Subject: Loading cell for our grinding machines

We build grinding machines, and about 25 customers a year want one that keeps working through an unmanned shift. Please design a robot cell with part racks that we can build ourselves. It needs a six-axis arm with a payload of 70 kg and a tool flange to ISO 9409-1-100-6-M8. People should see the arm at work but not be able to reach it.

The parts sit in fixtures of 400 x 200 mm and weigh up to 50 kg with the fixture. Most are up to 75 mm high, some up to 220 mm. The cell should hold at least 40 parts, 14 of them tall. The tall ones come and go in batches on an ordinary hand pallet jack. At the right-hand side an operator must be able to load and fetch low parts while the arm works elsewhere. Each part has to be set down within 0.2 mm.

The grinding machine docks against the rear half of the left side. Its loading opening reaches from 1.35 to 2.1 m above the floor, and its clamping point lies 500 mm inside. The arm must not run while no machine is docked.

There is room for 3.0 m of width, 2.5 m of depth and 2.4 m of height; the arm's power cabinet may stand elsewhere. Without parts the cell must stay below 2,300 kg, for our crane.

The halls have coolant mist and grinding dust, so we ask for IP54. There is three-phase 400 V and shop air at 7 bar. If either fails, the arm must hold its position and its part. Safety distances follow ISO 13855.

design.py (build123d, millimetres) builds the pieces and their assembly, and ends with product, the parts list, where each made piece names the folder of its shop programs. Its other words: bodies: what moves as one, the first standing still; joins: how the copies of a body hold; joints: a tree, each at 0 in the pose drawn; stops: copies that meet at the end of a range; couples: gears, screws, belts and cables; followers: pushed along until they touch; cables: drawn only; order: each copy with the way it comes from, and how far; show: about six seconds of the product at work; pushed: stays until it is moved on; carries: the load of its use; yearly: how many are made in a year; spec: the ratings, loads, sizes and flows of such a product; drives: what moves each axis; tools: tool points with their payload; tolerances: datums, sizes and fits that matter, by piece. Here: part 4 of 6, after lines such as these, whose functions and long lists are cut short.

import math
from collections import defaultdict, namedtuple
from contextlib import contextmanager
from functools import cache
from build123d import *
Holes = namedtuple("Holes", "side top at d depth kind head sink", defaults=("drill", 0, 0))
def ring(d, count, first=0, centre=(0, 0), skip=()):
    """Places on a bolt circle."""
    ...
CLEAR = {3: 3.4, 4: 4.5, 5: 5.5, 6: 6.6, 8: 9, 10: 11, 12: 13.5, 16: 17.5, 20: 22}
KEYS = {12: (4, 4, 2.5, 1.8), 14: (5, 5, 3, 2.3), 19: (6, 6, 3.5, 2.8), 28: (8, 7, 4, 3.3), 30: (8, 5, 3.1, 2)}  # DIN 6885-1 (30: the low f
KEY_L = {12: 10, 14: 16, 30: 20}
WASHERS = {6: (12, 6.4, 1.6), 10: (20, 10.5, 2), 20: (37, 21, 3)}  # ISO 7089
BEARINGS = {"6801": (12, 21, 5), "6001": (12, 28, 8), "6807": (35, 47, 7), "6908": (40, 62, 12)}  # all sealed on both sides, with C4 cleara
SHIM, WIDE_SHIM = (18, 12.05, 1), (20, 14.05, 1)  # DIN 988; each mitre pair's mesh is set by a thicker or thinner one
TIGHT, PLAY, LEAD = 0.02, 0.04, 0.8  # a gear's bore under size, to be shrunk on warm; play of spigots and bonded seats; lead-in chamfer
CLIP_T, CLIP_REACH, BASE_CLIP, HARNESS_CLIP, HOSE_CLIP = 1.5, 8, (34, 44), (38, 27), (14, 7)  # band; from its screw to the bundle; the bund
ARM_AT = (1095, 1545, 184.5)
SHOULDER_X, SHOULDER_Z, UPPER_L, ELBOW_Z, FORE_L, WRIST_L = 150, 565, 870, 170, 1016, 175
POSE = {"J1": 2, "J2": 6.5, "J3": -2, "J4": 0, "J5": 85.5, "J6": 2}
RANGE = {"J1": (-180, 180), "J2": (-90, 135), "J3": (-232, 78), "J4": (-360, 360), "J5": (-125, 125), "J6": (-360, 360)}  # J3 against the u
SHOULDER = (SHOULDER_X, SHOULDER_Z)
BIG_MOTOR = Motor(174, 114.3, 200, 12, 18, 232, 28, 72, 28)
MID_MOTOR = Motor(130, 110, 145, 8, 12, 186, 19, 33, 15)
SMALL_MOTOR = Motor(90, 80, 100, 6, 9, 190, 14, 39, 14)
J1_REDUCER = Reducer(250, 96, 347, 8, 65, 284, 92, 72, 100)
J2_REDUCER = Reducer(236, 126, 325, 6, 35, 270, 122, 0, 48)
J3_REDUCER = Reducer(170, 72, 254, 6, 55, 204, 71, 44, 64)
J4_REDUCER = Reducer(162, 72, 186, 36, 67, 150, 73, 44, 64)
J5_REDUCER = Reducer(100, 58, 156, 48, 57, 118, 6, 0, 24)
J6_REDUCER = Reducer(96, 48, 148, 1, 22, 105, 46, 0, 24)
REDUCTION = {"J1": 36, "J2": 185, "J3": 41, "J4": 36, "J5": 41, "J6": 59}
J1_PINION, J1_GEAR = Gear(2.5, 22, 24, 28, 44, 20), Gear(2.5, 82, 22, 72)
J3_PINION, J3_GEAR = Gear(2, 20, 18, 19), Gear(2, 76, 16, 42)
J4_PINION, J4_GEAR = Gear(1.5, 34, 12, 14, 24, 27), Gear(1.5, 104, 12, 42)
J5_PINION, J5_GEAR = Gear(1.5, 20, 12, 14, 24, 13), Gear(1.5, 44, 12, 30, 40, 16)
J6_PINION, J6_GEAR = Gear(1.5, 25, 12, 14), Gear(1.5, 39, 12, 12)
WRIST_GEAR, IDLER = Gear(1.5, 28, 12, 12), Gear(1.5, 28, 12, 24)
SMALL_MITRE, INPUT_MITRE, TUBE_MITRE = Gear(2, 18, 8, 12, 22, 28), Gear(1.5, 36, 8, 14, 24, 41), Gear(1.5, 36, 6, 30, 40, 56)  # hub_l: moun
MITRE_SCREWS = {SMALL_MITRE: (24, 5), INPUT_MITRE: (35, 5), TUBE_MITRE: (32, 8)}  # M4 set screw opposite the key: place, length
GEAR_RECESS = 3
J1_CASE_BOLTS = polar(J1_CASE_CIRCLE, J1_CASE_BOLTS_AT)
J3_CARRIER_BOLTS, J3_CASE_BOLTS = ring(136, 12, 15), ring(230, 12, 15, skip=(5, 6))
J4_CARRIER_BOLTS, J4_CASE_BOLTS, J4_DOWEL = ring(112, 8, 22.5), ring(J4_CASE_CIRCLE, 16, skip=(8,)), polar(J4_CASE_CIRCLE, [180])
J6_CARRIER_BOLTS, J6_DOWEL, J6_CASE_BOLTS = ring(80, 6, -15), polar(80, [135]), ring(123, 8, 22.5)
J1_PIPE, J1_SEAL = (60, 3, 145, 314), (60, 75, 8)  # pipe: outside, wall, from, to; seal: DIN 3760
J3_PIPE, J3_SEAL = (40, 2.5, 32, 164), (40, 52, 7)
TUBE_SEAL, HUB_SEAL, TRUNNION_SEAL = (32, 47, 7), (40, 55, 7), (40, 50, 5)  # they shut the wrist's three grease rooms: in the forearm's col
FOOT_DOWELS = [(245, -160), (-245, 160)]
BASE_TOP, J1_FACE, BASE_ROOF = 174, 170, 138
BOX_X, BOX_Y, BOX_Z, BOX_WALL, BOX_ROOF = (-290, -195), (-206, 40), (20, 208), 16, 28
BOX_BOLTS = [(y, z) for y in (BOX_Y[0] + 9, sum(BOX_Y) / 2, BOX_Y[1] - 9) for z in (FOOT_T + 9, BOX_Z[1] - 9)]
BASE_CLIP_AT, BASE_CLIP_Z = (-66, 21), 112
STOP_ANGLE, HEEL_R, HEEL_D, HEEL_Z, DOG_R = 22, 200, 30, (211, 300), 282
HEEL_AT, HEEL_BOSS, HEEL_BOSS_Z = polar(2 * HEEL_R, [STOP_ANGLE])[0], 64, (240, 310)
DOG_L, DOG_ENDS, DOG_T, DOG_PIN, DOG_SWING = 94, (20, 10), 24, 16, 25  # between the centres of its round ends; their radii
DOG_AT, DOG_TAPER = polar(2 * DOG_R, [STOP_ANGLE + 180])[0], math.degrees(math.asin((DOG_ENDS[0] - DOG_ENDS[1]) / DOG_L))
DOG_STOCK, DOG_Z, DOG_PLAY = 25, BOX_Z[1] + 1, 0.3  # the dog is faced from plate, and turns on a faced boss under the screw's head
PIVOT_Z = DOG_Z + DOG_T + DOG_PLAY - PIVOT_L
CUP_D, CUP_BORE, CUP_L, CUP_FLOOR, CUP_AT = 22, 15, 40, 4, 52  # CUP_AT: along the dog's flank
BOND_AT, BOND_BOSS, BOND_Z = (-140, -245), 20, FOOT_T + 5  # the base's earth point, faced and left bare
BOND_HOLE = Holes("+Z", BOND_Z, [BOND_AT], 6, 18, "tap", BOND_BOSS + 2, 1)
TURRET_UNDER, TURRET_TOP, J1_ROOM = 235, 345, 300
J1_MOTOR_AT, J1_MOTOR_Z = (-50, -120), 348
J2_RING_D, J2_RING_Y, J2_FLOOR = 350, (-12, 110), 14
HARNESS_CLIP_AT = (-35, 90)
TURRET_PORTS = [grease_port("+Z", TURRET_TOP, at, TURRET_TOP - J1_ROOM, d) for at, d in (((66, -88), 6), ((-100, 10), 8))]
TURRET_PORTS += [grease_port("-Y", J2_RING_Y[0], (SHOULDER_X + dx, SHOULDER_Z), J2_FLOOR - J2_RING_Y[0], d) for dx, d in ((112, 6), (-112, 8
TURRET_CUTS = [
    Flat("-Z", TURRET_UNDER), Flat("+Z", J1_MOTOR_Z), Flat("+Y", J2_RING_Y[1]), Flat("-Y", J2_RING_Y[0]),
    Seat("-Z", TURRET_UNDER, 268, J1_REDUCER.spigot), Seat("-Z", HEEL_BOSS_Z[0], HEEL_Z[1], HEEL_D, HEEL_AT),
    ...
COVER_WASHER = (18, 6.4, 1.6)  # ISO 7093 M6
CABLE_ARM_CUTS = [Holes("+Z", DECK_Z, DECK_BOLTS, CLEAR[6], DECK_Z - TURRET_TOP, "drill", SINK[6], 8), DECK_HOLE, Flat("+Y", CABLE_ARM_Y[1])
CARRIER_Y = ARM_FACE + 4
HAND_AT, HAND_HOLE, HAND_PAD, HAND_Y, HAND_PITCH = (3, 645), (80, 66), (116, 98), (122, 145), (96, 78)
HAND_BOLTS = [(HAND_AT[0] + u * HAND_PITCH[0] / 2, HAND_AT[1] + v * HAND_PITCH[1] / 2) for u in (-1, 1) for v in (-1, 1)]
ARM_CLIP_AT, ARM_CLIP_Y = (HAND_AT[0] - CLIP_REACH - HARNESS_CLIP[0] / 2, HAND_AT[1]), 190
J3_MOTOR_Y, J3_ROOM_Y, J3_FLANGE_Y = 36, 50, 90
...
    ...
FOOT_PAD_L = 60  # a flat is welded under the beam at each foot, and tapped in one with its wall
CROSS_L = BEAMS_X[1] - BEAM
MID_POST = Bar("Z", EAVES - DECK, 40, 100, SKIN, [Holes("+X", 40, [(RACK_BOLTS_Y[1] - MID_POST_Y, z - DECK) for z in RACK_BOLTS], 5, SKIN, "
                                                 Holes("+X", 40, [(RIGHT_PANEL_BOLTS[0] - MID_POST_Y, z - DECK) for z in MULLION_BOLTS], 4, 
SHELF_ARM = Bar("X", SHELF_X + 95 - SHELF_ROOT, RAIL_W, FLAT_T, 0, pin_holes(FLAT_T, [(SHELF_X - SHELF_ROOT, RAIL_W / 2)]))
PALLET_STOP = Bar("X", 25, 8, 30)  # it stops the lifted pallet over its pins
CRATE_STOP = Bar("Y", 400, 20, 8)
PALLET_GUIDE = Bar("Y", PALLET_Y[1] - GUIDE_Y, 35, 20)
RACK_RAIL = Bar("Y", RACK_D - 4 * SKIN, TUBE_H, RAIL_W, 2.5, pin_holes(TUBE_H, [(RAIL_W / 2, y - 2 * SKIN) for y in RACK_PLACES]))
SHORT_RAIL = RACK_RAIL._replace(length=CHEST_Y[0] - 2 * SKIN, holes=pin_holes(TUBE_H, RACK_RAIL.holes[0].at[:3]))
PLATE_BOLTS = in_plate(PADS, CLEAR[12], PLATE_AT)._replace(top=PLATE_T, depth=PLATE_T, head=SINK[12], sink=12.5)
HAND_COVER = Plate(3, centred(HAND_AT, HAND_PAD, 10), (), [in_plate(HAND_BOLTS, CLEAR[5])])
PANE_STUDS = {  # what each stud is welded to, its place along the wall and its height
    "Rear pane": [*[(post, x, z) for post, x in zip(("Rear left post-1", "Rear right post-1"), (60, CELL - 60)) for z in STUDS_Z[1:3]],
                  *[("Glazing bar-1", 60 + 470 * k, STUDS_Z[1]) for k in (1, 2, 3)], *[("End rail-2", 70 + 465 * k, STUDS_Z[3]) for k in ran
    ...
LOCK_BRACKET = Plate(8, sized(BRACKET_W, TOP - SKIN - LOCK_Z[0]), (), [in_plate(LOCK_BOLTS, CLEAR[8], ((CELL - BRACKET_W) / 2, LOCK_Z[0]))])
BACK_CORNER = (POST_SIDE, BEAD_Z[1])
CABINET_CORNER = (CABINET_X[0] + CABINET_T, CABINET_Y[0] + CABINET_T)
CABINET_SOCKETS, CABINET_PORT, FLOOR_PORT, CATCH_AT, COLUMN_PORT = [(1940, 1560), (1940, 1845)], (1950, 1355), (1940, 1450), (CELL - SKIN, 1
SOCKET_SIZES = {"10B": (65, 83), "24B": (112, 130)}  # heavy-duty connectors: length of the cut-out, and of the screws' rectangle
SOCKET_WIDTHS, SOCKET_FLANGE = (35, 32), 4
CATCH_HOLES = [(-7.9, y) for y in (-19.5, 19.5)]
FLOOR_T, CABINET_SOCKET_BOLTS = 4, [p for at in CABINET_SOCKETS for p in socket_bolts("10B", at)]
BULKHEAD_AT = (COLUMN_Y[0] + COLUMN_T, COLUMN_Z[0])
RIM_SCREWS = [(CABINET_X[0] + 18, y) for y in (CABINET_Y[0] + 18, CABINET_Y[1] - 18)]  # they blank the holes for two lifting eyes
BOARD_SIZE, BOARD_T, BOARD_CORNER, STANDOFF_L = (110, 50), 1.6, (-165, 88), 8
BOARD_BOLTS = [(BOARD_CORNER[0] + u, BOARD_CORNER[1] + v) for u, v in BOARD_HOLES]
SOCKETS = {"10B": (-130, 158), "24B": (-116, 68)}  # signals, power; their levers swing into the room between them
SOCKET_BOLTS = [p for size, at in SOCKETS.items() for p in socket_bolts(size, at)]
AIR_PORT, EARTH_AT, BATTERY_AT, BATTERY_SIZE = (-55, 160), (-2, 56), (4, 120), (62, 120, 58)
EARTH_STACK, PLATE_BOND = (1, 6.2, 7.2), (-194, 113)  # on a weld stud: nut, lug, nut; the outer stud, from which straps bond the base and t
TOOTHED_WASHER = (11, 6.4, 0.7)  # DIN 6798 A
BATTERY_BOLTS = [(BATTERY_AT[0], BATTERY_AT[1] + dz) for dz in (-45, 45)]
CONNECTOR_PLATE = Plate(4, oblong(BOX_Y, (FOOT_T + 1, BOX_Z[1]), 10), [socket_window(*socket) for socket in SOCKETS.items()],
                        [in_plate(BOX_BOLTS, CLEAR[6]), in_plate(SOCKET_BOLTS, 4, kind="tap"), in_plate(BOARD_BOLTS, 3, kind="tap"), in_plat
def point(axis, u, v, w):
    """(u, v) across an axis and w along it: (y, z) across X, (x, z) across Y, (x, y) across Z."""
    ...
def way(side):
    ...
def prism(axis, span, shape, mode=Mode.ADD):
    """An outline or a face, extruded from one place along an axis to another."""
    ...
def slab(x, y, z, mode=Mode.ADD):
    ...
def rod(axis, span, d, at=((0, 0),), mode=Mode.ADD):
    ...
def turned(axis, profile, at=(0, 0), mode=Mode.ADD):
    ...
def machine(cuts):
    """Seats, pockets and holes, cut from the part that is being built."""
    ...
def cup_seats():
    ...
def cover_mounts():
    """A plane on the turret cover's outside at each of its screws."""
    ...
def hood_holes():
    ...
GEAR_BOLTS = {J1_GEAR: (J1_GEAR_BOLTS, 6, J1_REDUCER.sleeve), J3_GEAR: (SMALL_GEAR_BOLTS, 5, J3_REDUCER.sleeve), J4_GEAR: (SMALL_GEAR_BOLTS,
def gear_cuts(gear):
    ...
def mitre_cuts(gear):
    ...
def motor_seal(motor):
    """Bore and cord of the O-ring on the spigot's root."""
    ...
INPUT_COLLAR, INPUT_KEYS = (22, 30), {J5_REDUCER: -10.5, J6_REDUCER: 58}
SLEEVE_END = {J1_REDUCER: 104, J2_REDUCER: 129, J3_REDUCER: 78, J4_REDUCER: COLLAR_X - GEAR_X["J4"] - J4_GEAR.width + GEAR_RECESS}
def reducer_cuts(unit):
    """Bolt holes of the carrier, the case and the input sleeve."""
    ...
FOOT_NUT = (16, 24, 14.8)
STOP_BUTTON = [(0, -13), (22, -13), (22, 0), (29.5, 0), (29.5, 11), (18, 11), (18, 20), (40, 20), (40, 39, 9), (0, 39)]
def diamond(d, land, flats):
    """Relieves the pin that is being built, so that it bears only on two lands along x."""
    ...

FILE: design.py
@cache
def make_flatted_pin():
    with BuildPart() as part:
        turned("Z", [(min(d, DIAMOND_D), z) for d, z in INDEX_PIN])
        diamond(DIAMOND_D, DIAMOND_LAND, INDEX_PIN_FLATS)
    return part.part


@cache
def make_floor_bracket():
    """Its slots follow the levelling feet."""
    w, long, high = ANCHOR
    with BuildPart() as part:
        prism("X", (-w / 2, w / 2), [(0, 0), (long, 0), (long, 2 * ANCHOR_T), (2 * ANCHOR_T, high), (0, high)])
        slab((ANCHOR_T - w / 2, w / 2 - ANCHOR_T), (ANCHOR_T, long), (ANCHOR_T, high), Mode.SUBTRACT)
        for hand in (-1, 1):
            prism("Y", (0, ANCHOR_T), centred((hand * ANCHOR_PITCH / 2, ANCHOR_Z), (CLEAR[10], 40), CLEAR[10] / 2), Mode.SUBTRACT)
        rod("Z", (0, ANCHOR_T), CLEAR[16], [(0, long - 35)], Mode.SUBTRACT)
    return part.part


@cache
def make_crate():
    w, d, h = CRATE_X[1] - CRATE_X[0], CRATE_Y[1] - CRATE_Y[0], CRATE_Z[1] - CRATE_Z[0]
    with BuildPart() as part:
        prism("Z", (0, h), oblong((0, w), (0, d), 10))
        slab((12, w - 12), (12, d - 12), (6, h), Mode.SUBTRACT)
        for k in range(5):
            left = 110 + 90 * k
            slab((left, left + 72), (0, 8), (h - 232, h - 24), Mode.SUBTRACT)
            for z in range(3):
                slab((left + 6, left + 66), (0, 12), (h - 166 + 16 * z, h - 160 + 16 * z), Mode.SUBTRACT)
            for z in (30, 140):
                slab((w - 8, w), (26 + 92 * k, 106 + 92 * k), (z, z + 96), Mode.SUBTRACT)
    return part.part


@cache
def make_display():
    w, h = DISPLAY_SIZE[0] / 2, DISPLAY_SIZE[1] / 2
    with BuildPart() as part:
        prism("Z", (0, 8), oblong((-w - 12, w + 12), (-h - 12, h + 12), 8))
        prism("Z", (-45, 0), oblong((0.3 - w, w - 0.3), (0.3 - h, h - 0.3), 3))
        slab((-w + 8, w - 8), (-h + 8, h - 8), (7, 8), Mode.SUBTRACT)
        rod("Z", (0, 8), CLEAR[4], DISPLAY_HOLES, Mode.SUBTRACT)
    return part.part


LOCK_CUTS = [Holes("+Y", LOCK_Y[1], [(x - CELL / 2, z) for x, z in LOCK_BOLTS], 8, 15, "tap")]


@cache
def make_door_lock():
    with BuildPart() as part:
        prism("Y", LOCK_Y, oblong((-LOCK_W / 2, LOCK_W / 2), LOCK_Z, 4))
        machine(LOCK_CUTS)
    return part.part


@cache
def make_keeper():
    w, t, h = KEEPER
    with BuildPart() as part:
        prism("Y", (0, t), oblong((-w / 2, w / 2), (-h / 2, h / 2), 2))
        for z in (-KEEPER_PITCH / 2, KEEPER_PITCH / 2):
            turned("Y", [(0, 0), (CLEAR[3], 0), (CLEAR[3], t - 2.2), (6.72, t - 0.36), (6.72, t), (0, t)], (0, z), Mode.SUBTRACT)
    return part.part


@cache
def make_catch():
    """Its poles meet the steel door at x = 0."""
    with BuildPart() as part:
        prism("Z", (0, 3), oblong((-15, -0.8), (-25, 25), 3))
        slab((-15, -0.8), (-13.5, 13.5), (0, 14))
        slab((-0.8, 0), (-11.5, 11.5), (2, 12))
        rod("Z", (0, 3), CLEAR[3], CATCH_HOLES, Mode.SUBTRACT)
    return part.part


@cache
def make_earth_lug():
    with BuildPart() as part:
        rod("Z", (0, 1), 12)
        slab((0, 12), (-3, 3), (0, 1))
        rod("X", (10, 24), 6.6, [(0, 3.5)])
        rod("Z", (0, 1), 6.4, mode=Mode.SUBTRACT)
    return part.part


@cache
def make_key_switch():
    with BuildPart() as part:
        turned("Z", [*STOP_BUTTON[:3], (30, 0), (30, 7.5), (27, 9), (19, 9), (19, 10.5), (0, 10.5)])
        slab((-1, 1), (-4, 4), (10, 24))
        prism("X", (-1, 1), centred((0, 32), (24, 20), 7))
    return part.part


@cache
def make_stop_contacts():
    with BuildPart() as part:
        prism("Z", (-19, -13), oblong((-14.75, 14.75), (-14.75, 14.75), 2))
        slab((-10, 10), (-19, 19), (-47, -19))
    return part.part


CONTROL_CUTS = [Holes("-Z", 0, [(x - CONTROL_AT[0], y - CONTROL_AT[1]) for x, y in CONTROL_BOLTS], 6, 12, "tap")]
BATTERY_CUTS = [Holes("-Z", 0, [(0, z - BATTERY_AT[1]) for _, z in BATTERY_BOLTS], 4, 10, "tap")]


@cache
def make_cell_control():
    with BuildPart() as part:
        slab((0, 100), (0, 400), (0, 500))
        machine(CONTROL_CUTS)
    return part.part


@cache
def make_battery_box():
    w, h, deep = BATTERY_SIZE
    with BuildPart() as part:
        prism("Z", (0, deep), oblong((-w / 2, w / 2), (-h / 2, h / 2), 6))
        machine(BATTERY_CUTS)
    return part.part


@cache
def make_socket(size):
    """A heavy-duty panel socket with its keyed, latched hood."""
    (cut, pitch), h = SOCKET_SIZES[size], SOCKET_WIDTHS[0] / 2 - 0.3
    with BuildPart() as part:
        prism("Z", (0, SOCKET_FLANGE), oblong((-pitch / 2 - 5, pitch / 2 + 5), (-21.5, 21.5), 4))
        prism("Z", (-16, 0), oblong((0.3 - cut / 2, cut / 2 - 0.3), (-h, h), 3))
        prism("Z", (0, 80), oblong((5 - pitch / 2, pitch / 2 - 5), (-21.5, 21.5), 5))
        rod("Z", (80, 96), 36)
        rod("Z", (0, SOCKET_FLANGE), CLEAR[4], socket_bolts(size, (0, 0)), Mode.SUBTRACT)
    return part.part


# ======================================================================== putting it together

PLACES, BODIES, STEPS = defaultdict(list), defaultdict(list), [[]]
JOINS, JOINTS, COUPLES, STOPS, CABLES, COUPLING, FASTENERS, MOTOR_PARTS, MOTOR_AT = [], [], [], [], [], [], {}, {}, {}
WORLD, FLIP = Location(), Rot(180, 0, 0)


def on(side, w, at=(0, 0), spin=0):
    """A place on a face that looks toward side."""
    return Location(Plane(point(side, *at, w), x_dir=point(side, 1, 0, 0), z_dir=way(side))) * Rot(0, 0, spin)


def laid(origin, x, z):
    return Location(Plane(origin, x_dir=way(x), z_dir=way(z)))


def up(by):
    return Pos(0, 0, by)


def spot(frame, p=(0, 0, 0)):
    return (frame * Pos(Vector(p))).position


def toward(frame, side="+Z"):
    return spot(frame, way(side) if isinstance(side, str) else side) - spot(frame)


def listed(v):
    return [round(c, 4) for c in v]


def place(name, where, body="frame", **joins):
    """One more copy of a piece, joined to others: weld=[...], press=[...]."""
    PLACES[name].append(where)
    copy = f"{name}-{len(PLACES[name])}"
    BODIES[body].append(copy)
    JOINS.extend([copy, other, kind] for kind, others in joins.items() for other in others)
    return copy


def step(copies, *moves):
    """A step of assembly; the moves lead from the copies' place outward."""
    moves = [Vector(m) for m in moves or [(0, 0, 100)]]
    STEPS[-1].append({"put": copies, "path": [listed(m) for m in moves]} if len(moves) > 1 else {"put": copies, "from": listed(moves[0].normalized()), "travel": round(moves[0].length)})
    return copies


def put(name, where, body="frame", *moves, **joins):
    return step([place(name, where, body, **joins)], *moves)[0]


@contextmanager
def group(name, *moves):
    """What is built aside, and then goes in as one."""
    STEPS.append([])
    yield
    steps = STEPS.pop()
    STEPS[0].append({"group": name, "steps": steps})
    step(["@" + name], *moves)


def screw(places, d, length, body="frame", kind="Cap", then=(), singly=False, sunk=0):
    """then: moves beyond the screw's own length; singly: one a step, where they stand round something."""
    name = f"{kind} screw M{d}x{length}"
    FASTENERS[name] = {"bought": f"{SCREW_STANDARDS[kind]} M{d}x{length}"}
    for batch in [[where] for where in places] if singly else [places]:
        step([place(name, where, body) for where in batch], toward(places[0]) * (length + sunk + 2), *then)


def bolt(frame, holes, d, length, body="frame", washer=False, **words):
    """Cap screws in a row of holes."""
    seats = [frame * on(holes.side, holes.top, at) * up(-holes.sink) for at in holes.at]
    if washer:
        for batch in [[seat] for seat in seats] if words.get("singly") else [seats]:
            step([place(f"Washer M{d}", seat, body) for seat in batch], toward(seats[0]) * (length + holes.sink + 2), *words.get("then", ()))
        seats = [seat * up(WASHERS[d][2]) for seat in seats]
    screw(seats, d, length, body, sunk=holes.sink, **words)


def shut(frame, ports, body):
    """A nipple in each grease inlet, and a plug in each outlet."""
    for port in ports:
        where = frame * on(port.side, port.top, port.at[0])
        put("Grease nipple" if port.d == 6 else "Grease plug", where, body, toward(where) * 12)


def clip(name, where, body, come=20):
    put(name, where, body, toward(where) * come)
    screw([where * up(CLIP_T)], 5, 10, body)


def clocking(side, level, at):
    """The place of a diamond pin on a face, with its lands along its circle."""
    return on(side, level, at, math.degrees(math.atan2(at[1], at[0])) + 90)


def holes_at(cuts, at):
    return next(cut for cut in cuts if isinstance(cut, Holes) and cut.at == at)


def hinge(name, parent, where, span=None, **words):
    JOINTS.append({"name": name, "type": "hinge", "on": parent, "moves": words.pop("moves", name), "at": listed(spot(where)), "axis": listed(toward(where)), **({"range": span} if span else {}), **words})


def axis(name, parent, body, where):
    hinge(name, parent, where, [end - POSE[name] for end in RANGE[name]], moves=body)


def contact(own, other):
    """The angle on a gear at which it meets another, and the way from its axis to there."""
    p = spot(own.inverse() * other, (0, 0, 1))
    return math.degrees(math.atan2(p.Y, p.X)), toward(own, Vector(p.X, p.Y).normalized())


def meshed(a, at_a, b, at_b):
    """at_b, turned about its axis until gear b's gaps meet gear a's teeth."""
    (angle_a, out_a), (angle_b, out_b) = contact(at_a, at_b), contact(at_b, at_a)
    hand = math.copysign(1, toward(at_a).cross(out_a).dot(toward(at_b).cross(out_b)))
    return at_b * Rot(0, 0, angle_b - (180 + hand * angle_a * a.teeth) / b.teeth)


def gear_pair(follower, driver):
    """Couples two meshing gears, each given as (copy, gear)."""
    joints, places = [], []
    for copy, _ in (follower, driver):
        name, number = copy.rsplit("-", 1)
        places.append(PLACES[name][int(number) - 1])
        joints.append(next(j for j in JOINTS if copy in BODIES[j["moves"]]))
    runs = [Vector(j["axis"]).cross(contact(own, other)[1]) for j, own, other in zip(joints, places, places[::-1])]
    ratio = math.copysign(driver[1].teeth / follower[1].teeth, runs[0].dot(runs[1]))
    COUPLES.append({"follows": joints[0]["name"], "drive": joints[1]["name"], "ratio": ratio, "between": [follower[0], driver[0]]})


def bearing(size, where, inner, outer, come=1):
    """A ball bearing; inner and outer are (body, the copy that the ring is pressed to)."""
    rings = [place(f"Bearing {size} {ring}", where, body, press=[seat] if seat else []) for ring, (body, seat) in (("inner", inner), ("outer", outer))]
    step(rings, toward(where) * come * 40)
    return rings


def key(shaft, where, body, end):
    """end: the way along the shaft to its nearer end."""
    return put(f"Key {KEYS[shaft][0]}x{KEY_L[shaft]}", where, body, toward(where, "+X") * (KEYS[shaft][2] + 0.5), toward(where) * end * 30)


def shims(where, count, body, end):
    """They fill the gap between a bearing's inner ring and a gear."""
    for k in range(count)[::end]:
        put("Shim", where * up(k * SHIM[2]), body, toward(where) * end * 25)


def mitre(name, gear, where, body, come):
    """A mitre gear on its key, locked by a set screw."""
    copy = put(name, where, body, toward(where) * come)
    bolt(where, mitre_cuts(gear)[0], 4, MITRE_SCREWS[gear][1], body, kind="Set")
    return copy


def reducer(joint, carrier, case, shaft, come):
    """carrier, case, shaft: each (body, place). Gives the input shaft's copy."""
    parts = [place(f"{joint} reducer {part}", where, body) for part, (body, where) in (("carrier", carrier), ("case", case), ("input", shaft))]
    step(parts, toward(case[1]) * come)
    COUPLES.append({"follows": shaft[0], "drive": joint, "ratio": REDUCTION[joint], "between": [parts[2], parts[0]], "unit": True})
    return parts[2]


def centre_gear(joint, unit, gear, where, length):
    seat = where * up(SLEEVE_END[unit] - GEAR_RECESS)
    copy = put(f"{joint} centre gear", seat, f"{joint} input", toward(seat) * 60)
    bolt(seat, gear_cuts(gear)[0], GEAR_BOLTS[gear][1], length, f"{joint} input")
    return copy, gear


def motor(joint, body, where, length, pinion=None, mate=None):
    """A servo motor with its O-ring and its pinion, which meshes with mate: (copy, gear)."""
    size, kind = MOTORS[joint]
    rotor, turned_to = f"{joint} rotor", where
    if pinion:
        name, number = mate[0].rsplit("-", 1)
        turned_to = meshed(mate[1], PLACES[name][int(number) - 1], pinion, where)
        hinge(rotor, body, where)
    with group(f"{joint} motor", toward(where) * -(size.reach + 30)):
        parts = [place(f"{kind} motor stator", where, body), place(f"{kind} motor rotor", turned_to, rotor), place(f"{kind} motor brake", where, body), place(f"{kind} motor encoder", where, body)]
        step(parts)
        put(f"{kind} motor O-ring", where * up(-0.3 * motor_seal(size)[1]), body, toward(where) * (size.reach + 5))
        if pinion:
            gear_pair((put(f"{joint} pinion", turned_to * up(size.shoulder), rotor, toward(where) * size.reach, press=[parts[1]]), pinion), mate)
    screw([where * on("-Z", -size.plate, at) for at in ring(size.circle, 4, 45)], size.screw, length, body, then=[toward(where) * -size.length])
    MOTOR_PARTS[joint], MOTOR_AT[joint] = parts[:2], (body, where)


SCREW_STANDARDS = {"Cap": "ISO4762", "Button": "ISO7380", "Countersunk": "ISO10642", "Set": "ISO4026"}
MOTORS = {"J1": (BIG_MOTOR, "Large"), "J2": (BIG_MOTOR, "Large"), "J3": (MID_MOTOR, "Medium"), "J4": (SMALL_MOTOR, "Small"), "J5": (SMALL_MOTOR, "Small"), "J6": (SMALL_MOTOR, "Small")}
BASE = Pos(ARM_AT) * Rot(0, 0, 180)
TURRET = BASE * Rot(0, 0, POSE["J1"])
UPPER = TURRET * Pos(SHOULDER_X, 0, SHOULDER_Z) * Rot(0, POSE["J2"], 0)
ELBOW = UPPER * up(UPPER_L) * Rot(0, POSE["J3"], 0)
FORE = ELBOW * up(ELBOW_Z) * Rot(POSE["J4"], 0, 0)
NECK = FORE * Pos(FORE_L, 0, 0)
SWING = NECK * Rot(0, POSE["J5"], 0)
TOOL = SWING * Pos(WRIST_L, 0, 0) * Rot(0, -90, 0) * Rot(0, 0, -POSE["J6"])
LEFT, RIGHT, FRONT, REAR, ABOVE, BELOW = (way(side) for side in ("-X", "+X", "-Y", "+Y", "+Z", "-Z"))
CONNECTORS = BASE * on("+X", BOX_X[0] - CONNECTOR_PLATE.t)


def both(x, wide=0):
    """A place in the left half, and its twin in the right half."""
    return x, CELL - x - wide


def foot(x, y, under=UNDER):
    with group(f"foot {len(PLACES['Foot']) + 1}", BELOW * 60):
        put("Foot", Pos(x, y, 0))
        put("Foot nut", Pos(x, y, under - FOOT_NUT[2]))


def pin(rail, bar, body="frame"):
    """Dowels in a rail's holes, flush with its underside."""
    name, number = rail.rsplit("-", 1)
    holes = bar.holes[0]
    step([place(f"Dowel 8x{20 if holes.top == FLAT_T else 40}", PLACES[name][int(number) - 1] * Pos(*at), body, press=[rail]) for at in holes.at], ABOVE * 45)


def stud_seat(name, u, z):
    """A place on the outside of the wall that a pane hangs on."""
    return on("+Y", CELL, (u, z)) if name == "Rear pane" else on("-X", 0, (u, z))


def gland(where, sheet, way_in, nut_way):
    put("Cable gland", where, "frame", *way_in)
    put("Gland nut", where * up(-sheet) * FLIP, "frame", *nut_way)


def earth_stud(where, host):
    put("Panel stud", where, "frame", toward(where) * 20, weld=[host])
    for name, height in zip(("Panel nut", "Earth lug", "Panel nut"), EARTH_STACK):
        put(name, where * up(height), "frame", toward(where) * 20)


def build_frame():
    """The welded frame. Gives the copies that other things are fixed to."""
    beams = step([place("Base beam", Pos(x, CAP_T, UNDER)) for x in BEAMS_X])
    step([place("Foot pad", Pos(x + (BEAM - RAIL_W) / 2, y - FOOT_PAD_L / 2, UNDER - FLAT_T), weld=[beam]) for x, beam in zip(BEAMS_X, beams) for y in FEET_Y], BELOW * 20)
    caps = [step([place("Beam cap", on("-Y", y, (x, UNDER)), weld=[beam]) for x, beam in zip(BEAMS_X, beams)], come * 20) for y, come in ((CAP_T, FRONT), (CELL, REAR))]
    crosses = step([place("Cross beam", Pos(BEAMS_X[k] + BEAM, y, UNDER), weld=beams[k:k + 2]) for k in (0, 2) for y in CROSS_Y_AT])
    step([place("Plate pad", Pos(x - PAD / 2, y - PAD / 2, DECK - PAD_H), weld=[crosses[2 * (k % 3 > 0) + k // 3], *beams[1 + k % 3:2 + k % 3][:k % 3 < 2]]) for k, (x, y) in enumerate(PADS)])
    stand = put("Crate stand", laid((CRATE_X[0], CRATE_Y[0], CRATE_Z[0]), "+Y", "-Z"), weld=crosses[:2])
    put("Crate stop", Pos(CRATE_X[1] + 0.5, (sum(CRATE_Y) - CRATE_STOP.length) / 2, CRATE_Z[0]), weld=[stand])
    step([place("Pallet guide", Pos(x, GUIDE_Y, DECK), weld=[beams[k]]) for k, x in zip((0, 3, 1, 2), [x for left in GUIDES_X for x in both(left, PALLET_GUIDE.h)])])
    step([place("Pallet stop", Pos(x, PALLET_Y[1] + 1, DECK), weld=[beam]) for x, beam in zip(both(RUNNERS_X[0] + RUNNER_W - PALLET_STOP.length, PALLET_STOP.length), beams[::3])])
    corners = [Pos(CELL / 2, CELL / 2) * Rot(0, 0, 90 * k) * Pos(-CELL / 2, -CELL / 2) for k in range(4)]
    names = "Front left post", "Front right post", "Rear right post", "Rear left post"
    standing = laid((0, 0, EAVES), "+X", "+Y"), laid((CELL, 0, DECK), "-X", "+Y"), *[corner * up(DECK) for corner in corners[2:]]
    posts = step([place(name, where, weld=[cap]) for name, where, cap in zip(names, standing, (caps[0][0], caps[0][3], caps[1][3], caps[1][0]))])
    middle = put("Middle post", Pos(CELL - MID_POST.w, MID_POST_Y, DECK), weld=[beams[3]])
    centre = put("Centre post", on("-Y", SKIN, (CELL / 2, 0)), weld=caps[0][1:3])
    put("Front sill", Pos(POST_FACE, 0, SILL_Z), "frame", FRONT * 60, weld=[*posts[:2], centre])
    rear = put("Rear sill", Pos(SKIN, CELL - SKIN - WAIST_T, WAIST_Z), "frame", ABOVE * 1100, weld=posts[2:])
    left = put("Left sill", Pos(SKIN, 2 * SKIN, WAIST_Z), "frame", ABOVE * 1100, weld=[posts[0], posts[3], rear])
    mullions = step([place("Mullion", Pos(x - MULLION_W / 2, CELL - SKIN, DECK), weld=[rear]) for x in MULLIONS_X], REAR * 20)
    put("Rear sheet", on("-Y", CELL - SKIN, (REAR_SHEET_X[0], LOW_PANEL_Z[0])), "frame", FRONT * 25, weld=[mullions[1], posts[2]])
    mullions = step([place("Mullion", Pos(0, y + MULLION_W / 2, DECK) * Rot(0, 0, -90), weld=[left]) for y in MULLIONS_Y], LEFT * 20)
    put("Glazing bar", Pos(POST_SIDE, CELL - SKIN, BEAD_Z[0]), "frame", REAR * 20, weld=[rear])
    bead = put("Glazing bar", Pos(SKIN, POST_SIDE, BEAD_Z[0]) * Rot(0, 0, 90), "frame", LEFT * 20, weld=[left, *mullions])

    back = put("Column back", on("+X", 0, BACK_CORNER), "frame", LEFT * 20, weld=[posts[0], bead])
    with group("buffer", RIGHT * 100):
        columns = step([place(name, laid((COLUMN_X, COLUMN_Y[0], z), "+Y", "-X"), weld=[back, posts[0]]) for name, z in (("Lower column", COLUMN_Z[1]), ("Upper column", COLUMN_Z[3]))])
        bulkhead = put("Column bulkhead", on("+X", BULKHEAD_X, BULKHEAD_AT), "frame", LEFT * 100, weld=columns)
        put("Column lid", Pos(SKIN, COLUMN_Y[0], COLUMN_Z[3]), weld=[columns[1]])
        shelves = [step([place("Shelf arm", Pos(SHELF_ROOT, SHELF_Y - g - RAIL_W / 2, z + GROOVE - FLAT_T), weld=[columns[z > COLUMN_Z[1]], bulkhead]) for g in GROOVES], RIGHT * 150) for z in SHELVES_Z]
    for arms in shelves:
        pin(arms[0], SHELF_ARM)

    shell = put("Cabinet shell", laid((CABINET_X[0], CABINET_Y[0], CABINET_Z[0]), "+Y", "+X"), "frame", ABOVE * 1100, weld=[middle, posts[2]])
    head = put("Cabinet head", laid((CABINET_X[0], CABINET_Y[0], CABINET_SEAM), "+Y", "+X"), "frame", ABOVE * 400, weld=[shell, middle, posts[2]])
    floor, *_ = [put(name, Pos(*CABINET_CORNER, z), "frame", RIGHT * 220, weld=[head if z > CABINET_SEAM else shell]) for name, z in (("Cabinet floor", CABINET_Z[0]), ("Cabinet roof", CABINET_ROOF_Z), ("Cabinet rim", CABINET_Z[1] - CABINET_T))]
    screw([Pos(*at, CABINET_Z[1]) for at in RIM_SCREWS], 6, 12, kind="Button")

    rails = []
    for k, name in enumerate(("End rail", "Right rail", "End rail", "Left rail")):
        rails.append(put(name, corners[k] * laid((0, 0, TOP), "+Y", "-Z"), weld=[posts[k], posts[(k + 1) % 4], *rails[-1:], *rails[:k == 3], *{1: [middle], 3: [back]}.get(k, [])]))
    put("Lock bracket", on("-Y", LOCK_Y[1] + LOCK_BRACKET.t, ((CELL - BRACKET_W) / 2, LOCK_Z[0])), "frame", BELOW * 150, weld=[rails[0]])
    put("Lamp base", Pos(*LAMP_AT, TOP), weld=[rails[3]])
    for name, studs in PANE_STUDS.items():
        step([place("Panel stud", stud_seat(name, u, z), weld=[host]) for host, u, z in studs], toward(stud_seat(name, 0, 0)) * 20)
    earth_stud(Pos(*FRAME_BOND, DECK) * Rot(0, 0, -120), crosses[3])
    step([place("Shim pack", Pos(*at, DECK)) for at in PADS])
    plate = put("Robot plate", Pos(*PLATE_AT, PLATE_Z), "frame", ABOVE * 100, FRONT * 200)
    bolt(Pos(*PLATE_AT, PLATE_Z), PLATE_BOLTS, 12, 35)
    step([place("Dowel 12x40", Pos(ARM_AT[0] + x, ARM_AT[1] + y, PLATE_Z), press=[plate]) for x, y in FOOT_DOWELS], ABOVE * 45)
    gland(Pos(*COLUMN_PORT, COLUMN_Z[3] + CABINET_T), CABINET_T, (ABOVE * 14, RIGHT * 200), (BELOW * 400, FRONT * 200, LEFT * 100))
    gland(Pos(*CABINET_PORT, CABINET_ROOF_Z + CABINET_T), CABINET_T, (ABOVE * 40, LEFT * 200), (BELOW * 20, RIGHT * 100))
    gland(on("-Z", CABINET_Z[0], FLOOR_PORT), FLOOR_T, (BELOW * 20, RIGHT * 100), (ABOVE * 20, RIGHT * 100))
    for name, y in zip(("Index pin", "Flatted index pin"), INDEX_PINS_Y):
        step([place(name, Pos(BEAMS_X[k] + BEAM / 2, y, DECK), press=[beams[k]]) for k in (0, 3)], ABOVE * 45)
    for k in (1, 2):
        seat = Pos(BEAMS_X[k] + BEAM / 2, BAY_SENSOR_Y, DECK)
        put("Bay sensor", seat)
        screw([seat * Pos(0, y, BAY_SENSOR[2]) for y in BAY_SENSOR_BOLTS], 4, 20)
    for x in BEAMS_X:
        for y in FEET_Y:
            foot(x + BEAM / 2, y, UNDER - FLAT_T)
    for x in both(BEAM + CROSS_L / 2):
        put("Floor bracket", Pos(x, CELL, 0), "frame", REAR * 30)
        bolt(Pos(x, CELL, 0), Holes("+Y", ANCHOR_T, [(hand * ANCHOR_PITCH / 2, ANCHOR_Z) for hand in (-1, 1)], CLEAR[10], ANCHOR_T), 10, 20, washer=True)
    return Frame(shelves, stand, floor)


def build_base():
    put("Base", BASE)
    cups = []
    for seat in cup_seats():
        cups.append(put("Crush cup", BASE * seat, "frame", ABOVE * 30))
        screw([BASE * seat * up(CUP_FLOOR)], 6, 16, sunk=CUP_L - CUP_FLOOR, then=[ABOVE * 30])
    clip("Base clip", BASE * on("-Z", BASE_CLIP_Z, BASE_CLIP_AT, 90), "frame", 130)
    pivot = BASE * on("+Z", DOG_Z, DOG_AT, STOP_ANGLE)
    dog = put("Stop dog", pivot, "stop dog", ABOVE * 30)
    put("Shoulder screw", pivot * up(PIVOT_Z - DOG_Z), "frame", ABOVE * 60)
    hinge("stop dog", "frame", pivot, [-DOG_SWING, DOG_SWING])
    STOPS.extend({"joint": "stop dog", "at": end, "between": [dog, cup]} for end, cup in zip((-DOG_SWING, DOG_SWING), cups))
    inside, outside = CONNECTORS * up(CONNECTOR_PLATE.t), BASE * on("-X", BOX_X[0] - CONNECTOR_PLATE.t)
    with group("connector plate", toward(outside) * 60):
        plate = put("Connector plate", CONNECTORS)
        earth_stud(inside * Pos(*EARTH_AT) * Rot(0, 0, 180), plate)
        earth_stud(CONNECTORS * on("-Z", 0, PLATE_BOND, 180), plate)
        step([place("Standoff", inside * Pos(*at)) for at in BOARD_BOLTS], toward(inside) * 20)
        put("Encoder board", inside * Pos(*BOARD_CORNER, STANDOFF_L), "frame", toward(inside) * 20)
        screw([inside * Pos(*at, STANDOFF_L + BOARD_T) for at in BOARD_BOLTS], 3, 6)
        step([place(f"Socket {size}", CONNECTORS * on("-Z", 0, at)) for size, at in SOCKETS.items()], toward(outside) * 30)
        screw([CONNECTORS * on("-Z", -SOCKET_FLANGE, at) for at in SOCKET_BOLTS], 4, 8)
        put("Battery box", CONNECTORS * on("-Z", 0, BATTERY_AT), "frame", toward(outside) * 30)
        screw([inside * Pos(*at) for at in BATTERY_BOLTS], 4, 12)
        put("Air fitting", CONNECTORS * on("-Z", 0, AIR_PORT), "frame", toward(outside) * 30)
        put("Air fitting nut", inside * Pos(*AIR_PORT), "frame", toward(inside) * 20)
    screw([CONNECTORS * on("-Z", 0, at) for at in BOX_BOLTS], 6, 12)
    bond = BASE * Pos(*BOND_AT, BOND_Z - BOND_HOLE.sink)
    put("Toothed washer", bond, "frame", ABOVE * 20)
    for k, turn in enumerate((150, 230)):
        put("Earth lug", bond * up(TOOTHED_WASHER[2] + k) * Rot(0, 0, turn), "frame", ABOVE * 20)
    screw([bond * up(TOOTHED_WASHER[2] + 2)], 6, 16)

def build_j1():
    axis("J1", "frame", "turret", BASE)
    seat = TURRET * up(J1_FACE)
    hinge("J1 input", "turret", seat)
    put("J1 cable pipe", BASE * up(J1_PIPE[2]), "frame", ABOVE * 40, glue=["Base-1"])
    reducer("J1", ("frame", BASE * up(J1_FACE)), ("turret", seat), ("J1 input", seat), 160)
    bolt(BASE * up(J1_FACE), reducer_cuts(J1_REDUCER)[0][0], 12, 110)
    gear = centre_gear("J1", J1_REDUCER, J1_GEAR, seat, 25)
    with group("turret", ABOVE * 100):
        turret = put("Turret", TURRET, "turret")
        put("J1 lip seal", TURRET * on("-Z", J1_ROOM + J1_SEAL[2]), "turret", BELOW * 110, press=[turret])  # its lip faces the grease
        put("Heel pin", TURRET * Pos(*HEEL_AT, HEEL_Z[0]), "turret", BELOW * 70, press=[turret])
        shut(TURRET, TURRET_PORTS, "turret")
    bolt(TURRET, holes_at(TURRET_CUTS, J1_CASE_BOLTS), 16, 80, "turret")
    return gear


def build_j2_j3(j1_gear):
    axis("J2", "turret", "upper arm", UPPER * on("+Y", 0))
    axis("J3", "upper arm", "elbow", ELBOW * on("+Y", 0))
    j2_carrier, j2_case = UPPER * on("-Y", CARRIER_Y), TURRET * on("-Y", CARRIER_Y, SHOULDER)
    j3_carrier, j3_case = UPPER * on("-Y", CARRIER_Y, (0, UPPER_L)), ELBOW * on("-Y", CARRIER_Y)
    j2_motor = TURRET * on("+Y", J2_RING_Y[0], SHOULDER, 90)
    hinge("J2 rotor", "turret", j2_motor)
    hinge("J3 input", "elbow", j3_case)
    with group("upper arm", toward(TURRET, "+Y") * 140):
        arm = put("Upper arm", UPPER, "upper arm")
        clip("Harness clip", UPPER * on("-Y", ARM_CLIP_Y, ARM_CLIP_AT), "upper arm", 100)
        put("Hand hole cover", UPPER * on("-Y", HAND_Y[0]), "upper arm", toward(UPPER, "-Y") * 30)
        screw([UPPER * on("-Y", HAND_Y[0] - HAND_COVER.t, at) for at in HAND_BOLTS], 5, 10, "upper arm", "Button")
        reducer("J2", ("upper arm", j2_carrier), ("turret", j2_case), ("J2 rotor", j2_motor * on("-Z", CARRIER_Y - J2_RING_Y[0])), 60)
        bolt(j2_carrier, reducer_cuts(J2_REDUCER)[0][0], 12, 130, "upper arm")
        put("J3 cable pipe", UPPER * on("-Y", J3_PIPE[3], (0, UPPER_L)), "upper arm", toward(j3_case) * 40, glue=[arm])
        reducer("J3", ("upper arm", j3_carrier), ("elbow", j3_case), ("J3 input", j3_case), 130)
        bolt(j3_carrier, reducer_cuts(J3_REDUCER)[0][0], 10, 80, "upper arm")
        gear = centre_gear("J3", J3_REDUCER, J3_GEAR, j3_case, 20)
    bolt(TURRET, holes_at(TURRET_CUTS, ring(300, 12, 15, SHOULDER)), 12, 120, "turret")
    motor("J2", "turret", j2_motor, 35)  # its keyed shaft slides into the reducer
    motor("J1", "turret", TURRET * on("-Z", J1_MOTOR_Z, J1_MOTOR_AT, -90), 35, J1_PINION, j1_gear)
    with group("elbow", toward(ELBOW, "-Y") * 80):
        elbow = put("Elbow housing", ELBOW, "elbow")
        put("J3 lip seal", ELBOW * on("+Y", J3_ROOM_Y - J3_SEAL[2]), "elbow", toward(ELBOW, "+Y") * 60, press=[elbow])
        shut(ELBOW, ELBOW_PORTS, "elbow")
        clip("Harness clip", ELBOW * on("-Z", ELBOW_CLIP_Z, ELBOW_CLIP_AT, 180), "elbow")
        put("Dowel 8x20", ELBOW * on("+X", CASE_X[1] - 12, CASE_DOWELS[0]), "elbow", toward(ELBOW, "+X") * 20, press=[elbow])
        put("Diamond pin 8x20", ELBOW * on("+X", CASE_X[1], CASE_DOWELS[1]), "elbow", toward(ELBOW, "+X") * 20, press=[elbow])
    bolt(ELBOW, holes_at(ELBOW_CUTS, J3_CASE_BOLTS), 10, 60, "elbow")
    motor("J3", "elbow", ELBOW * on("+Y", J3_MOTOR_Y, J3_MOTOR_AT), 25, J3_PINION, gear)


def cartridge(name, seat, where, body, shaft_body, **joins):
    """A cross shaft in its two bearings, with a mitre gear whose apex is at where."""
    hinge(shaft_body, body, where)
    with group(f"{shaft_body} cartridge", toward(where) * 60):
        bush = put(name, seat, body, **joins)
        inner = [bearing("6001", where * up(y), (shaft_body, None), (body, bush), come)[0] for y, come in ((CARTRIDGE_Y[0], -1), (CARTRIDGE_Y[1] - BEARINGS["6001"][2], 1))]
        shaft = put("Cross shaft", where * up(CROSS_Y[0]), shaft_body, toward(where) * 60, press=inner)
        shims(where * up(SMALL_MITRE.hub_l), CARTRIDGE_Y[0] - SMALL_MITRE.hub_l, shaft_body, -1)
        key(SHAFT_D, where * up(CROSS_Y[0] + CROSS_KEYS[0]), shaft_body, -1)
        gear = mitre("Small mitre gear", SMALL_MITRE, where, shaft_body, -30)
    return bush, shaft, (gear, SMALL_MITRE)


def wrist_gear(where, shaft, body):
    shims(where * up(CARTRIDGE_Y[1]), SPUR_Y - CARTRIDGE_Y[1], body, 1)
    key(SHAFT_D, where * up(CROSS_Y[0] + CROSS_KEYS[1]), body, 1)
    return put("Wrist gear", where * up(SPUR_Y), body, toward(where) * 30, press=[shaft]), WRIST_GEAR


def build_wrist():
    """The forearm with the wrist and all its gearing. Gives the three gears that the wrist motors drive."""
    # The mitre gears' apexes, each turned into mesh with the one before.
    j5_input, j6_input = NECK * on("-Y", 0), SWING * on("+X", CROSS_X)
    tube_end = meshed(INPUT_MITRE, j5_input, TUBE_MITRE, NECK * on("-X", 0))
    second = meshed(SMALL_MITRE, j6_input, SMALL_MITRE, SWING * on("+Y", 0, (CROSS_X, 0)))
    idler_at = meshed(WRIST_GEAR, second, IDLER, SWING * on("+Y", 0, (CROSS_X / 2, 0)))
    first = meshed(IDLER, idler_at, WRIST_GEAR, NECK * on("+Y", 0))
    shaft_end = meshed(SMALL_MITRE, first, SMALL_MITRE, NECK * on("-X", 0))
    tube_at, shaft_at = tube_end * up(FORE_L - TUBE_X[0]) * FLIP, shaft_end * up(FORE_L - SHAFT_X[0]) * FLIP
    j4_carrier, j4_case = FORE * on("-X", COLLAR_X), ELBOW * on("-X", COLLAR_X, J4_AXIS)
    j5_carrier, j5_case = NECK * on("-Y", J5_FACE), SWING * on("-Y", J5_FACE)
    j6_carrier, j6_case = TOOL * up(FLANGE_T), SWING * on("-X", J6_FACE)
    axis("J4", "elbow", "forearm", FORE * on("+X", 0))
    axis("J5", "forearm", "swing", NECK * on("+Y", 0))
    axis("J6", "swing", "flange", SWING * on("+X", 0))
    for name, parent, where in (("J4 input", "elbow", j4_case), ("drive tube", "forearm", tube_at), ("J5 input", "swing", j5_input), ("inner shaft", "forearm", shaft_at), ("idler", "swing", idler_at), ("J6 input", "swing", j6_input)):
        hinge(name, parent, where)
    ahead = toward(FORE, "+X")

    wrist = put("Wrist body", NECK, "forearm")
    put("Dowel 8x20", NECK * on("+X", NECK_X - 9, WRIST_DOWEL[0]), "forearm", ahead * -20, press=[wrist])
    with group("drive shafts", ahead * -160):
        tube = put("Drive tube", tube_at, "drive tube")
        key(TUBE_D, tube_at * up(TUBE_KEYS[1]), "drive tube", 1)
        with group("tube mitre gear", ahead * 40):
            tube_mitre = put("Tube mitre gear", tube_end, "drive tube")
            bearing("6908", tube_end * up(-MITRE_BEARING_X), ("drive tube", tube_mitre), ("forearm", wrist))
        bolt(tube_end, mitre_cuts(TUBE_MITRE)[0], 4, MITRE_SCREWS[TUBE_MITRE][1], "drive tube", kind="Set")
        with group("inner shaft", ahead * 900):  # it slides freely down the tube, whose end is warmed for the bearing
            shaft = put("Inner shaft", shaft_at, "inner shaft")
            bearing("6801", tube_at * up(TUBE_L - BEARINGS["6801"][2]), ("inner shaft", shaft), ("drive tube", tube))
            shims(tube_at * up(TUBE_L), 1, "inner shaft", 1)
            key(SHAFT_D, shaft_at * up(SHAFT_KEYS[1]), "inner shaft", 1)
            shaft_mitre = mitre("Small mitre gear", SMALL_MITRE, shaft_end, "inner shaft", -40)
        bearing("6801", tube_at, ("inner shaft", shaft), ("drive tube", tube), -1)
    sleeve_at = NECK * on("+X", SPACER[2])
    with group("bearing spacer", ahead * -900):
        spacer = put("Bearing spacer", sleeve_at, "forearm")
        put("Hub lip seal", sleeve_at * up(SPACER_L - HUB_SEAL[2] - 1), "forearm", ahead * 20, press=[spacer])
        put("Spacer O-ring", sleeve_at * up(sum(SPACER_GROOVE[1]) / 2), "forearm", ahead * -20)
    forearm = put("Forearm", FORE, "forearm", ahead * -760)
    screw([NECK * on("+X", NECK_X + NECK_FLANGE, at) for at in WRIST_BOLTS], 8, 25, "forearm", singly=True)

    swing = put("Swing housing", SWING, "swing", toward(SWING, "+X") * 160)
    shut(NECK, WRIST_PORTS, "forearm")
    shut(SWING, [SWING_PORT], "swing")
    trunnion, first_shaft, first_mitre = cartridge("Trunnion cartridge", first, first, "forearm", "first cross shaft", press=[wrist])
    screw([NECK * on("+X", TRUNNION_GROOVE[0] / 2 + 25, TRUNNION_SCREW.at[0])], 6, 25, "forearm", "Set")
    put("Trunnion lip seal", first * up(TRUNNION_SEAL_Y), "swing", toward(first) * 40, press=[swing])
    bearing("6908", first * up(TRUNNION_BEARING_Y), ("forearm", trunnion), ("swing", swing))
    with group("J5 reducer", toward(j5_case) * 90):
        reducer("J5", ("forearm", j5_carrier), ("swing", j5_case), ("J5 input", j5_carrier), 100)
        put("Wide shim", j5_input * up(INPUT_MITRE.hub_l), "J5 input", toward(j5_input) * -25)
        key(INPUT_MITRE.bore, j5_carrier * up(INPUT_KEYS[J5_REDUCER]), "J5 input", -1)
        j5_mitre = mitre("Input mitre gear", INPUT_MITRE, j5_input, "J5 input", -30)
    bolt(j5_carrier, reducer_cuts(J5_REDUCER)[0][0], 8, 60, "forearm")
    put("J5 cap", j5_case * up(J5_REDUCER.flange_to), "swing", toward(j5_case) * 20)
    bolt(j5_case * up(J5_REDUCER.flange_to), J5_CAP_CUTS[0], 6, 25, "swing")

    cheek = SWING * on("+Y", 0, (CROSS_X, 0))
    _, second_shaft, second_mitre = cartridge("Bearing cartridge", cheek, second, "swing", "second cross shaft")
    bolt(cheek, CARTRIDGE_CUTS[0], 4, 10, "swing")
    first_gear, second_gear = wrist_gear(first, first_shaft, "first cross shaft"), wrist_gear(second, second_shaft, "second cross shaft")
    with group("idler", toward(idler_at) * 40):
        pin = put("Idler pin", idler_at, "swing", press=[swing])
        idler = put("Idler", idler_at * up(SPUR_Y), "idler", toward(idler_at) * -40)
        bearing("6001", idler_at * up(SPUR_Y), ("swing", pin), ("idler", idler), -1)
        shims(idler_at * up(CHEEK_Y[1]), SPUR_Y - CHEEK_Y[1], "swing", -1)
    put("Side cover", SWING, "swing", toward(first) * 40)
    bolt(SWING, holes_at(SIDE_COVER_CUTS, SIDE_BOLTS), 5, 40, "swing")
    shut(SWING, [SIDE_COVER_PORT], "swing")
    with group("J6 reducer", toward(j6_input) * 60):
        reducer("J6", ("flange", j6_carrier), ("swing", j6_case), ("J6 input", j6_case), 100)
        shims(j6_input * up(SMALL_MITRE.hub_l), 1, "J6 input", -1)
        key(SHAFT_D, j6_case * up(INPUT_KEYS[J6_REDUCER]), "J6 input", 1)
        j6_mitre = mitre("Small mitre gear", SMALL_MITRE, j6_input, "J6 input", -30)
    bolt(j6_case, reducer_cuts(J6_REDUCER)[1][0], 6, 25, "swing")
    flange = put("Tool flange", j6_carrier * FLIP, "flange", toward(j6_input) * 20)
    put("Diamond pin 6x20", j6_carrier * clocking("+Z", 0, J6_DOWEL[0]), "flange", toward(j6_input) * 25, press=[flange])
    bolt(j6_carrier * FLIP, FLANGE_CUTS[0], 6, 16, "flange")

    rings = [place(f"Bearing 6807 {part}", FORE * on("+X", TUBE_BEARING_X), body, press=seats) for part, body, seats in (("inner", "drive tube", [tube]), ("outer", "forearm", []))]
    step(rings, ahead * -150)
    put("Tube lip seal", FORE * on("-X", COLLAR_FLOOR + TUBE_SEAL[2]), "forearm", ahead * -150, press=[forearm])
    reducer("J4", ("forearm", j4_carrier), ("elbow", j4_case), ("J4 input", j4_case), 140)
    bolt(j4_carrier, reducer_cuts(J4_REDUCER)[0][0], 8, 80, "forearm", then=[ahead * -30])
    cover = put("Gear cover", ELBOW, "elbow", ahead * -80)
    put("Diamond pin 6x20", ELBOW * up(ELBOW_Z) * clocking("+X", GEAR_COVER_X, J4_DOWEL[0]), "elbow", ahead * -45, press=[cover])
    bolt(ELBOW, GEAR_COVER_CUTS[3], 6, 25, "elbow", washer=True)
    j4_gear = centre_gear("J4", J4_REDUCER, J4_GEAR, j4_case, 16)
    key(TUBE_D, tube_at * up(TUBE_KEYS[0]), "drive tube", -1)
    j5_gear = put("J5 gear", tube_at * up(J5_GEAR.hub_l + J5_GEAR.width) * FLIP, "drive tube", ahead * -50, press=[tube])
    shims(shaft_at * up(J6_GEAR.width), 1, "inner shaft", -1)
    key(SHAFT_D, shaft_at * up(SHAFT_KEYS[0]), "inner shaft", -1)
    j6_gear = put("J6 gear", shaft_at, "inner shaft", ahead * -30, press=[shaft])

    gear_pair((tube_mitre, TUBE_MITRE), (j5_mitre, INPUT_MITRE))
    COUPLES[-1]["ratio"] *= 1 - 1 / REDUCTION["J5"]  # the input's turns are counted on the swing housing, which turns too
    gear_pair(second_mitre, (j6_mitre, SMALL_MITRE))
    gear_pair((idler, IDLER), second_gear)
    gear_pair(first_gear, (idler, IDLER))
    gear_pair((shaft_mitre, SMALL_MITRE), first_mitre)
    return {"J4": (J4_PINION, j4_gear), "J5": (J5_PINION, (j5_gear, J5_GEAR)), "J6": (J6_PINION, (j6_gear, J6_GEAR))}


def build_covers():
    clip("Harness clip", TURRET * on("+Z", TURRET_TOP, HARNESS_CLIP_AT), "turret")
    for at in CLIP_HOLES.at:
        clip("Hose clip", FORE * on("-Y", CLIP_HOLES.top, at, -90), "forearm")
    put("Cable arm", TURRET, "turret", toward(TURRET, "+Y") * 260)
    bolt(TURRET, CABLE_ARM_CUTS[0], 6, 45, "turret")
    put("Turret cover", TURRET, "turret", ABOVE * 400)
    for mount in cover_mounts():
        put("Cover washer", TURRET * mount.location, "turret", toward(TURRET * mount.location) * 10)
        screw([TURRET * mount.location * up(COVER_WASHER[2])], 6, 12, "turret", "Button")
    put("Elbow cover", ELBOW, "elbow", toward(ELBOW) * 360)
    for holes in hood_holes():
        screw([ELBOW * on(holes.side, HOOD_FAR if holes.top < 0 else HOOD_NEAR, holes.at[0])], 5, 10, "elbow", "Button")


def carrier(where, part, *moves, body="frame", rails=()):
    """A carrier with its coupling block and stud, and the workpiece clamped to it."""
    back = toward(where, "-X")
    with group(f"carrier {len(PLACES['Carrier']) + 1}", *moves):
        put(part, where, body)
        put("T-slot nut", where * Pos(*NEST_BOLT.at[0], FIXTURE_Z + T_LIP), body, back * -T_ENTRY, toward(where) * -20)
        put("Carrier", where, body, toward(where) * -20, rests=rails)
        bolt(where, NEST_BOLT, 10, 25, body)
        put("Coupling block", where, body, back * 20)
        bolt(where, BLOCK_CUTS[0], 10, 50, body)
        put("Coupling stud", where * on("-X", BLOCK_CUTS[1].floor, (0, STUD_AT)), body, back * 30)


def build_tool():
    with group("tool", toward(TOOL, "-Z") * 40):
        adapter = put("Tool adapter", TOOL, "flange")
        put("Diamond pin 8x20", TOOL * clocking("+Z", 0, ADAPTER_CUTS[2].at[0]), "flange", toward(TOOL) * 20, press=[adapter])
        COUPLING.extend(step([place("Coupling module", TOOL, "flange"), place("Coupling slide", TOOL, "coupling")], toward(TOOL, "+X") * 60))
        for holes in ADAPTER_CUTS[3:5]:
            bolt(TOOL, holes, 6, 20, "flange")
        put("Tool fitting", TOOL * on("-Y", PLAY - MODULE_W / 2, TOOL_PORTS[0]), "flange", toward(TOOL, "-Y") * 30)
    bolt(TOOL, ADAPTER_CUTS[1], 8, 35, "flange")
    hinge("coupling", "flange", TOOL * on("+Y", 0, (sum(SLIDE_X) / 2, STUD_Z)), [0, SLIDE_STROKE], type="slide")


def pick_up():
    carrier(TOOL * Pos(ADAPTER_X[1] + BLOCK_L, 0, STUD_Z - STUD_AT), "Low workpiece", toward(TOOL, "+X") * 50, body="flange")
    STEPS[-1][-1]["aside"] = {COUPLING[1]: listed(toward(TOOL, "+Y") * SLIDE_STROKE)}


def panel_switch(name, where, *behind, sheet=SKIN):
    """behind: the way in for its ring and its contacts."""
    put(name, where, "frame", toward(where) * 60)
    put(f"{name} ring", where * up(SKIN - sheet), "frame", *behind)
    put(f"{name} contacts", where, "frame", *behind)


def build_rack():
    """Gives the rails of each level."""
    far = CELL + RACK_W
    with group("rack", RIGHT * 100):
        ends = step([place("Rack front", laid((far, 0, UNDER), "-X", "+Y")), place("Rack rear", laid((CELL, RACK_D, UNDER), "+X", "-Y"))])
        feet = step([place("Rack foot", where, weld=ends) for where in (Pos(CELL + SKIN, RACK_INSET, UNDER), Pos(far - SKIN, RACK_D - RACK_INSET, UNDER) * Rot(0, 0, 180))], BELOW * 160)
        levels = {}
        for z in LEVELS_Z[::-1]:
            short = CHEST_Z < z < CHEST_Z + CHEST_H
            plates = step([place("Level plate", on("-Y", y, (CELL + RACK_INSET, z - LEVEL_H))) for y in (2 * SKIN, RACK_D - SKIN)], ABOVE * (TOP + LEVEL_H - z))
            for side, y in (("-Y", 0), ("+Y", RACK_D)):
                screw([on(side, y, (CELL + x, z - LEVEL_DROP)) for x in LEVEL_BOLTS], 5, 10, kind="Button")
            levels[z] = step([place("Short rail" if short else "Rack rail", Pos(RACK_X + g - RAIL_W / 2, 2 * SKIN, z - RACK_RAIL.w), weld=[plates[0], "Chest hood-1" if short else plates[1]]) for g in GROOVES], ABOVE * (TOP + 30 - z))
            pin(levels[z][0], SHORT_RAIL if short else RACK_RAIL)
            if z == CHEST_Z:
                hood = put("Chest hood", laid((CHEST_X[0] + CHEST_T, CHEST_Y[0], z + CHEST_H), "+Y", "-Z"), "frame", RIGHT * 450, weld=levels[z])
                for x, come in ((CHEST_X[0], LEFT), (CHEST_X[1] - CHEST_T, RIGHT)):
                    put("Chest end", on("+X", x, (CHEST_Y[0], z)), "frame", come * 10, FRONT * 20, come * 90, weld=[hood])
        bands = step([place("Rack band", Pos(x, y, TOP - RACK_BAR), weld=ends) for x, y in ((CELL, RACK_SIDE), (far - SKIN, RACK_BAR))])
        put("Rack top", Pos(CELL, 0, TOP - SKIN), weld=ends + bands)
        for (at, turn), end in zip(SCANNERS, ends):
            seat = Pos(*at, UNDER) * Rot(0, 0, turn)
            put("Scanner bracket", seat * up(-SKIN), "frame", BELOW * 20, weld=[end, feet[1]])
            put("Safety scanner", seat, "frame", toward(seat, "+Y") * 60)
            screw([seat * on("-Z", -SKIN, at) for at in SCANNER_BOLTS], 5, 12, kind="Button")
        for x in (CELL + RACK_FEET[0], far - RACK_FEET[0]):
            for y in (RACK_FEET[1], RACK_D - RACK_FEET[1]):
                foot(x, y)
    for y, inward in zip(RACK_BOLTS_Y, (REAR, FRONT)):
        screw([on("+X", CELL + SKIN, (y, z)) for z in RACK_BOLTS], 5, 10, then=[inward * 80])
    panel_switch("Emergency stop", on("+Y", RACK_D, RACK_STOP_AT), FRONT * 110, RIGHT * 100)
    return levels

def hang(door, places, edge, stop, length):
    """Two hinges, and the door's joint; edge meets the hinge when it is open, stop are the copies that meet when it is shut, and length is that of the door's screws."""
    for where in places:
        leaves = step([place("Hinge fixed leaf", where), place("Hinge moving leaf", where, door)], toward(where, "-Y") * 30)
        for hand, body, long in ((-1, "frame", 12), (1, door, length)):
            screw([where * on("-Y", HINGE_OFF - HINGE_T, (hand * HINGE_HOLE[0], z)) for z in (-HINGE_HOLE[1], HINGE_HOLE[1])], 5, long, body, "Countersunk")
    hinge(door, "frame", places[0] * FLIP, [0, HINGE_OPEN], holds_by="hand")  # shut, it is held by its magnet
    STOPS.extend([{"joint": door, "at": 0, "between": stop}, {"joint": door, "at": HINGE_OPEN, "between": [edge, leaves[0]]}])


def build_panels():
    for name, side, wall, corner, places in (("Rear panel", "-Y", CELL - SKIN, REAR_PANEL_X[0], MULLIONS_X), ("Left panel", "+X", SKIN, LEFT_PANEL_Y[0], MULLIONS_Y)):
        face, over_the_stand = on(side, wall), (way(side) * 25, ABOVE * 200, way(side) * 120, RIGHT * 20)
        put(name, face * Pos(corner, LOW_PANEL_Z[0]), "frame", *over_the_stand)
        seats = [face * Pos(u, z, PANEL_T) for u in places for z in MULLION_BOLTS]
        step([place("Panel washer", seat) for seat in seats], *over_the_stand)
        screw([seat * up(1.5) for seat in seats], 4, 8, kind="Button", then=over_the_stand)


def glaze():
    """The nuts are only snug, so that a pane can slide under its washers."""
    for name, studs in PANE_STUDS.items():
        seats = [stud_seat(name, u, z) * up(PANE_T) for _, u, z in studs]
        out = toward(seats[0]) * 20
        put(name, on("-Y", CELL + PANE_T) if name == "Rear pane" else on("+X", -PANE_T), "frame", out, *[REAR * 400] * (name == "Left pane"))
        step([place("Pane washer", seat) for seat in seats], out)
        step([place("Pane nut", seat * up(PANE_WASHER[2])) for seat in seats], out)
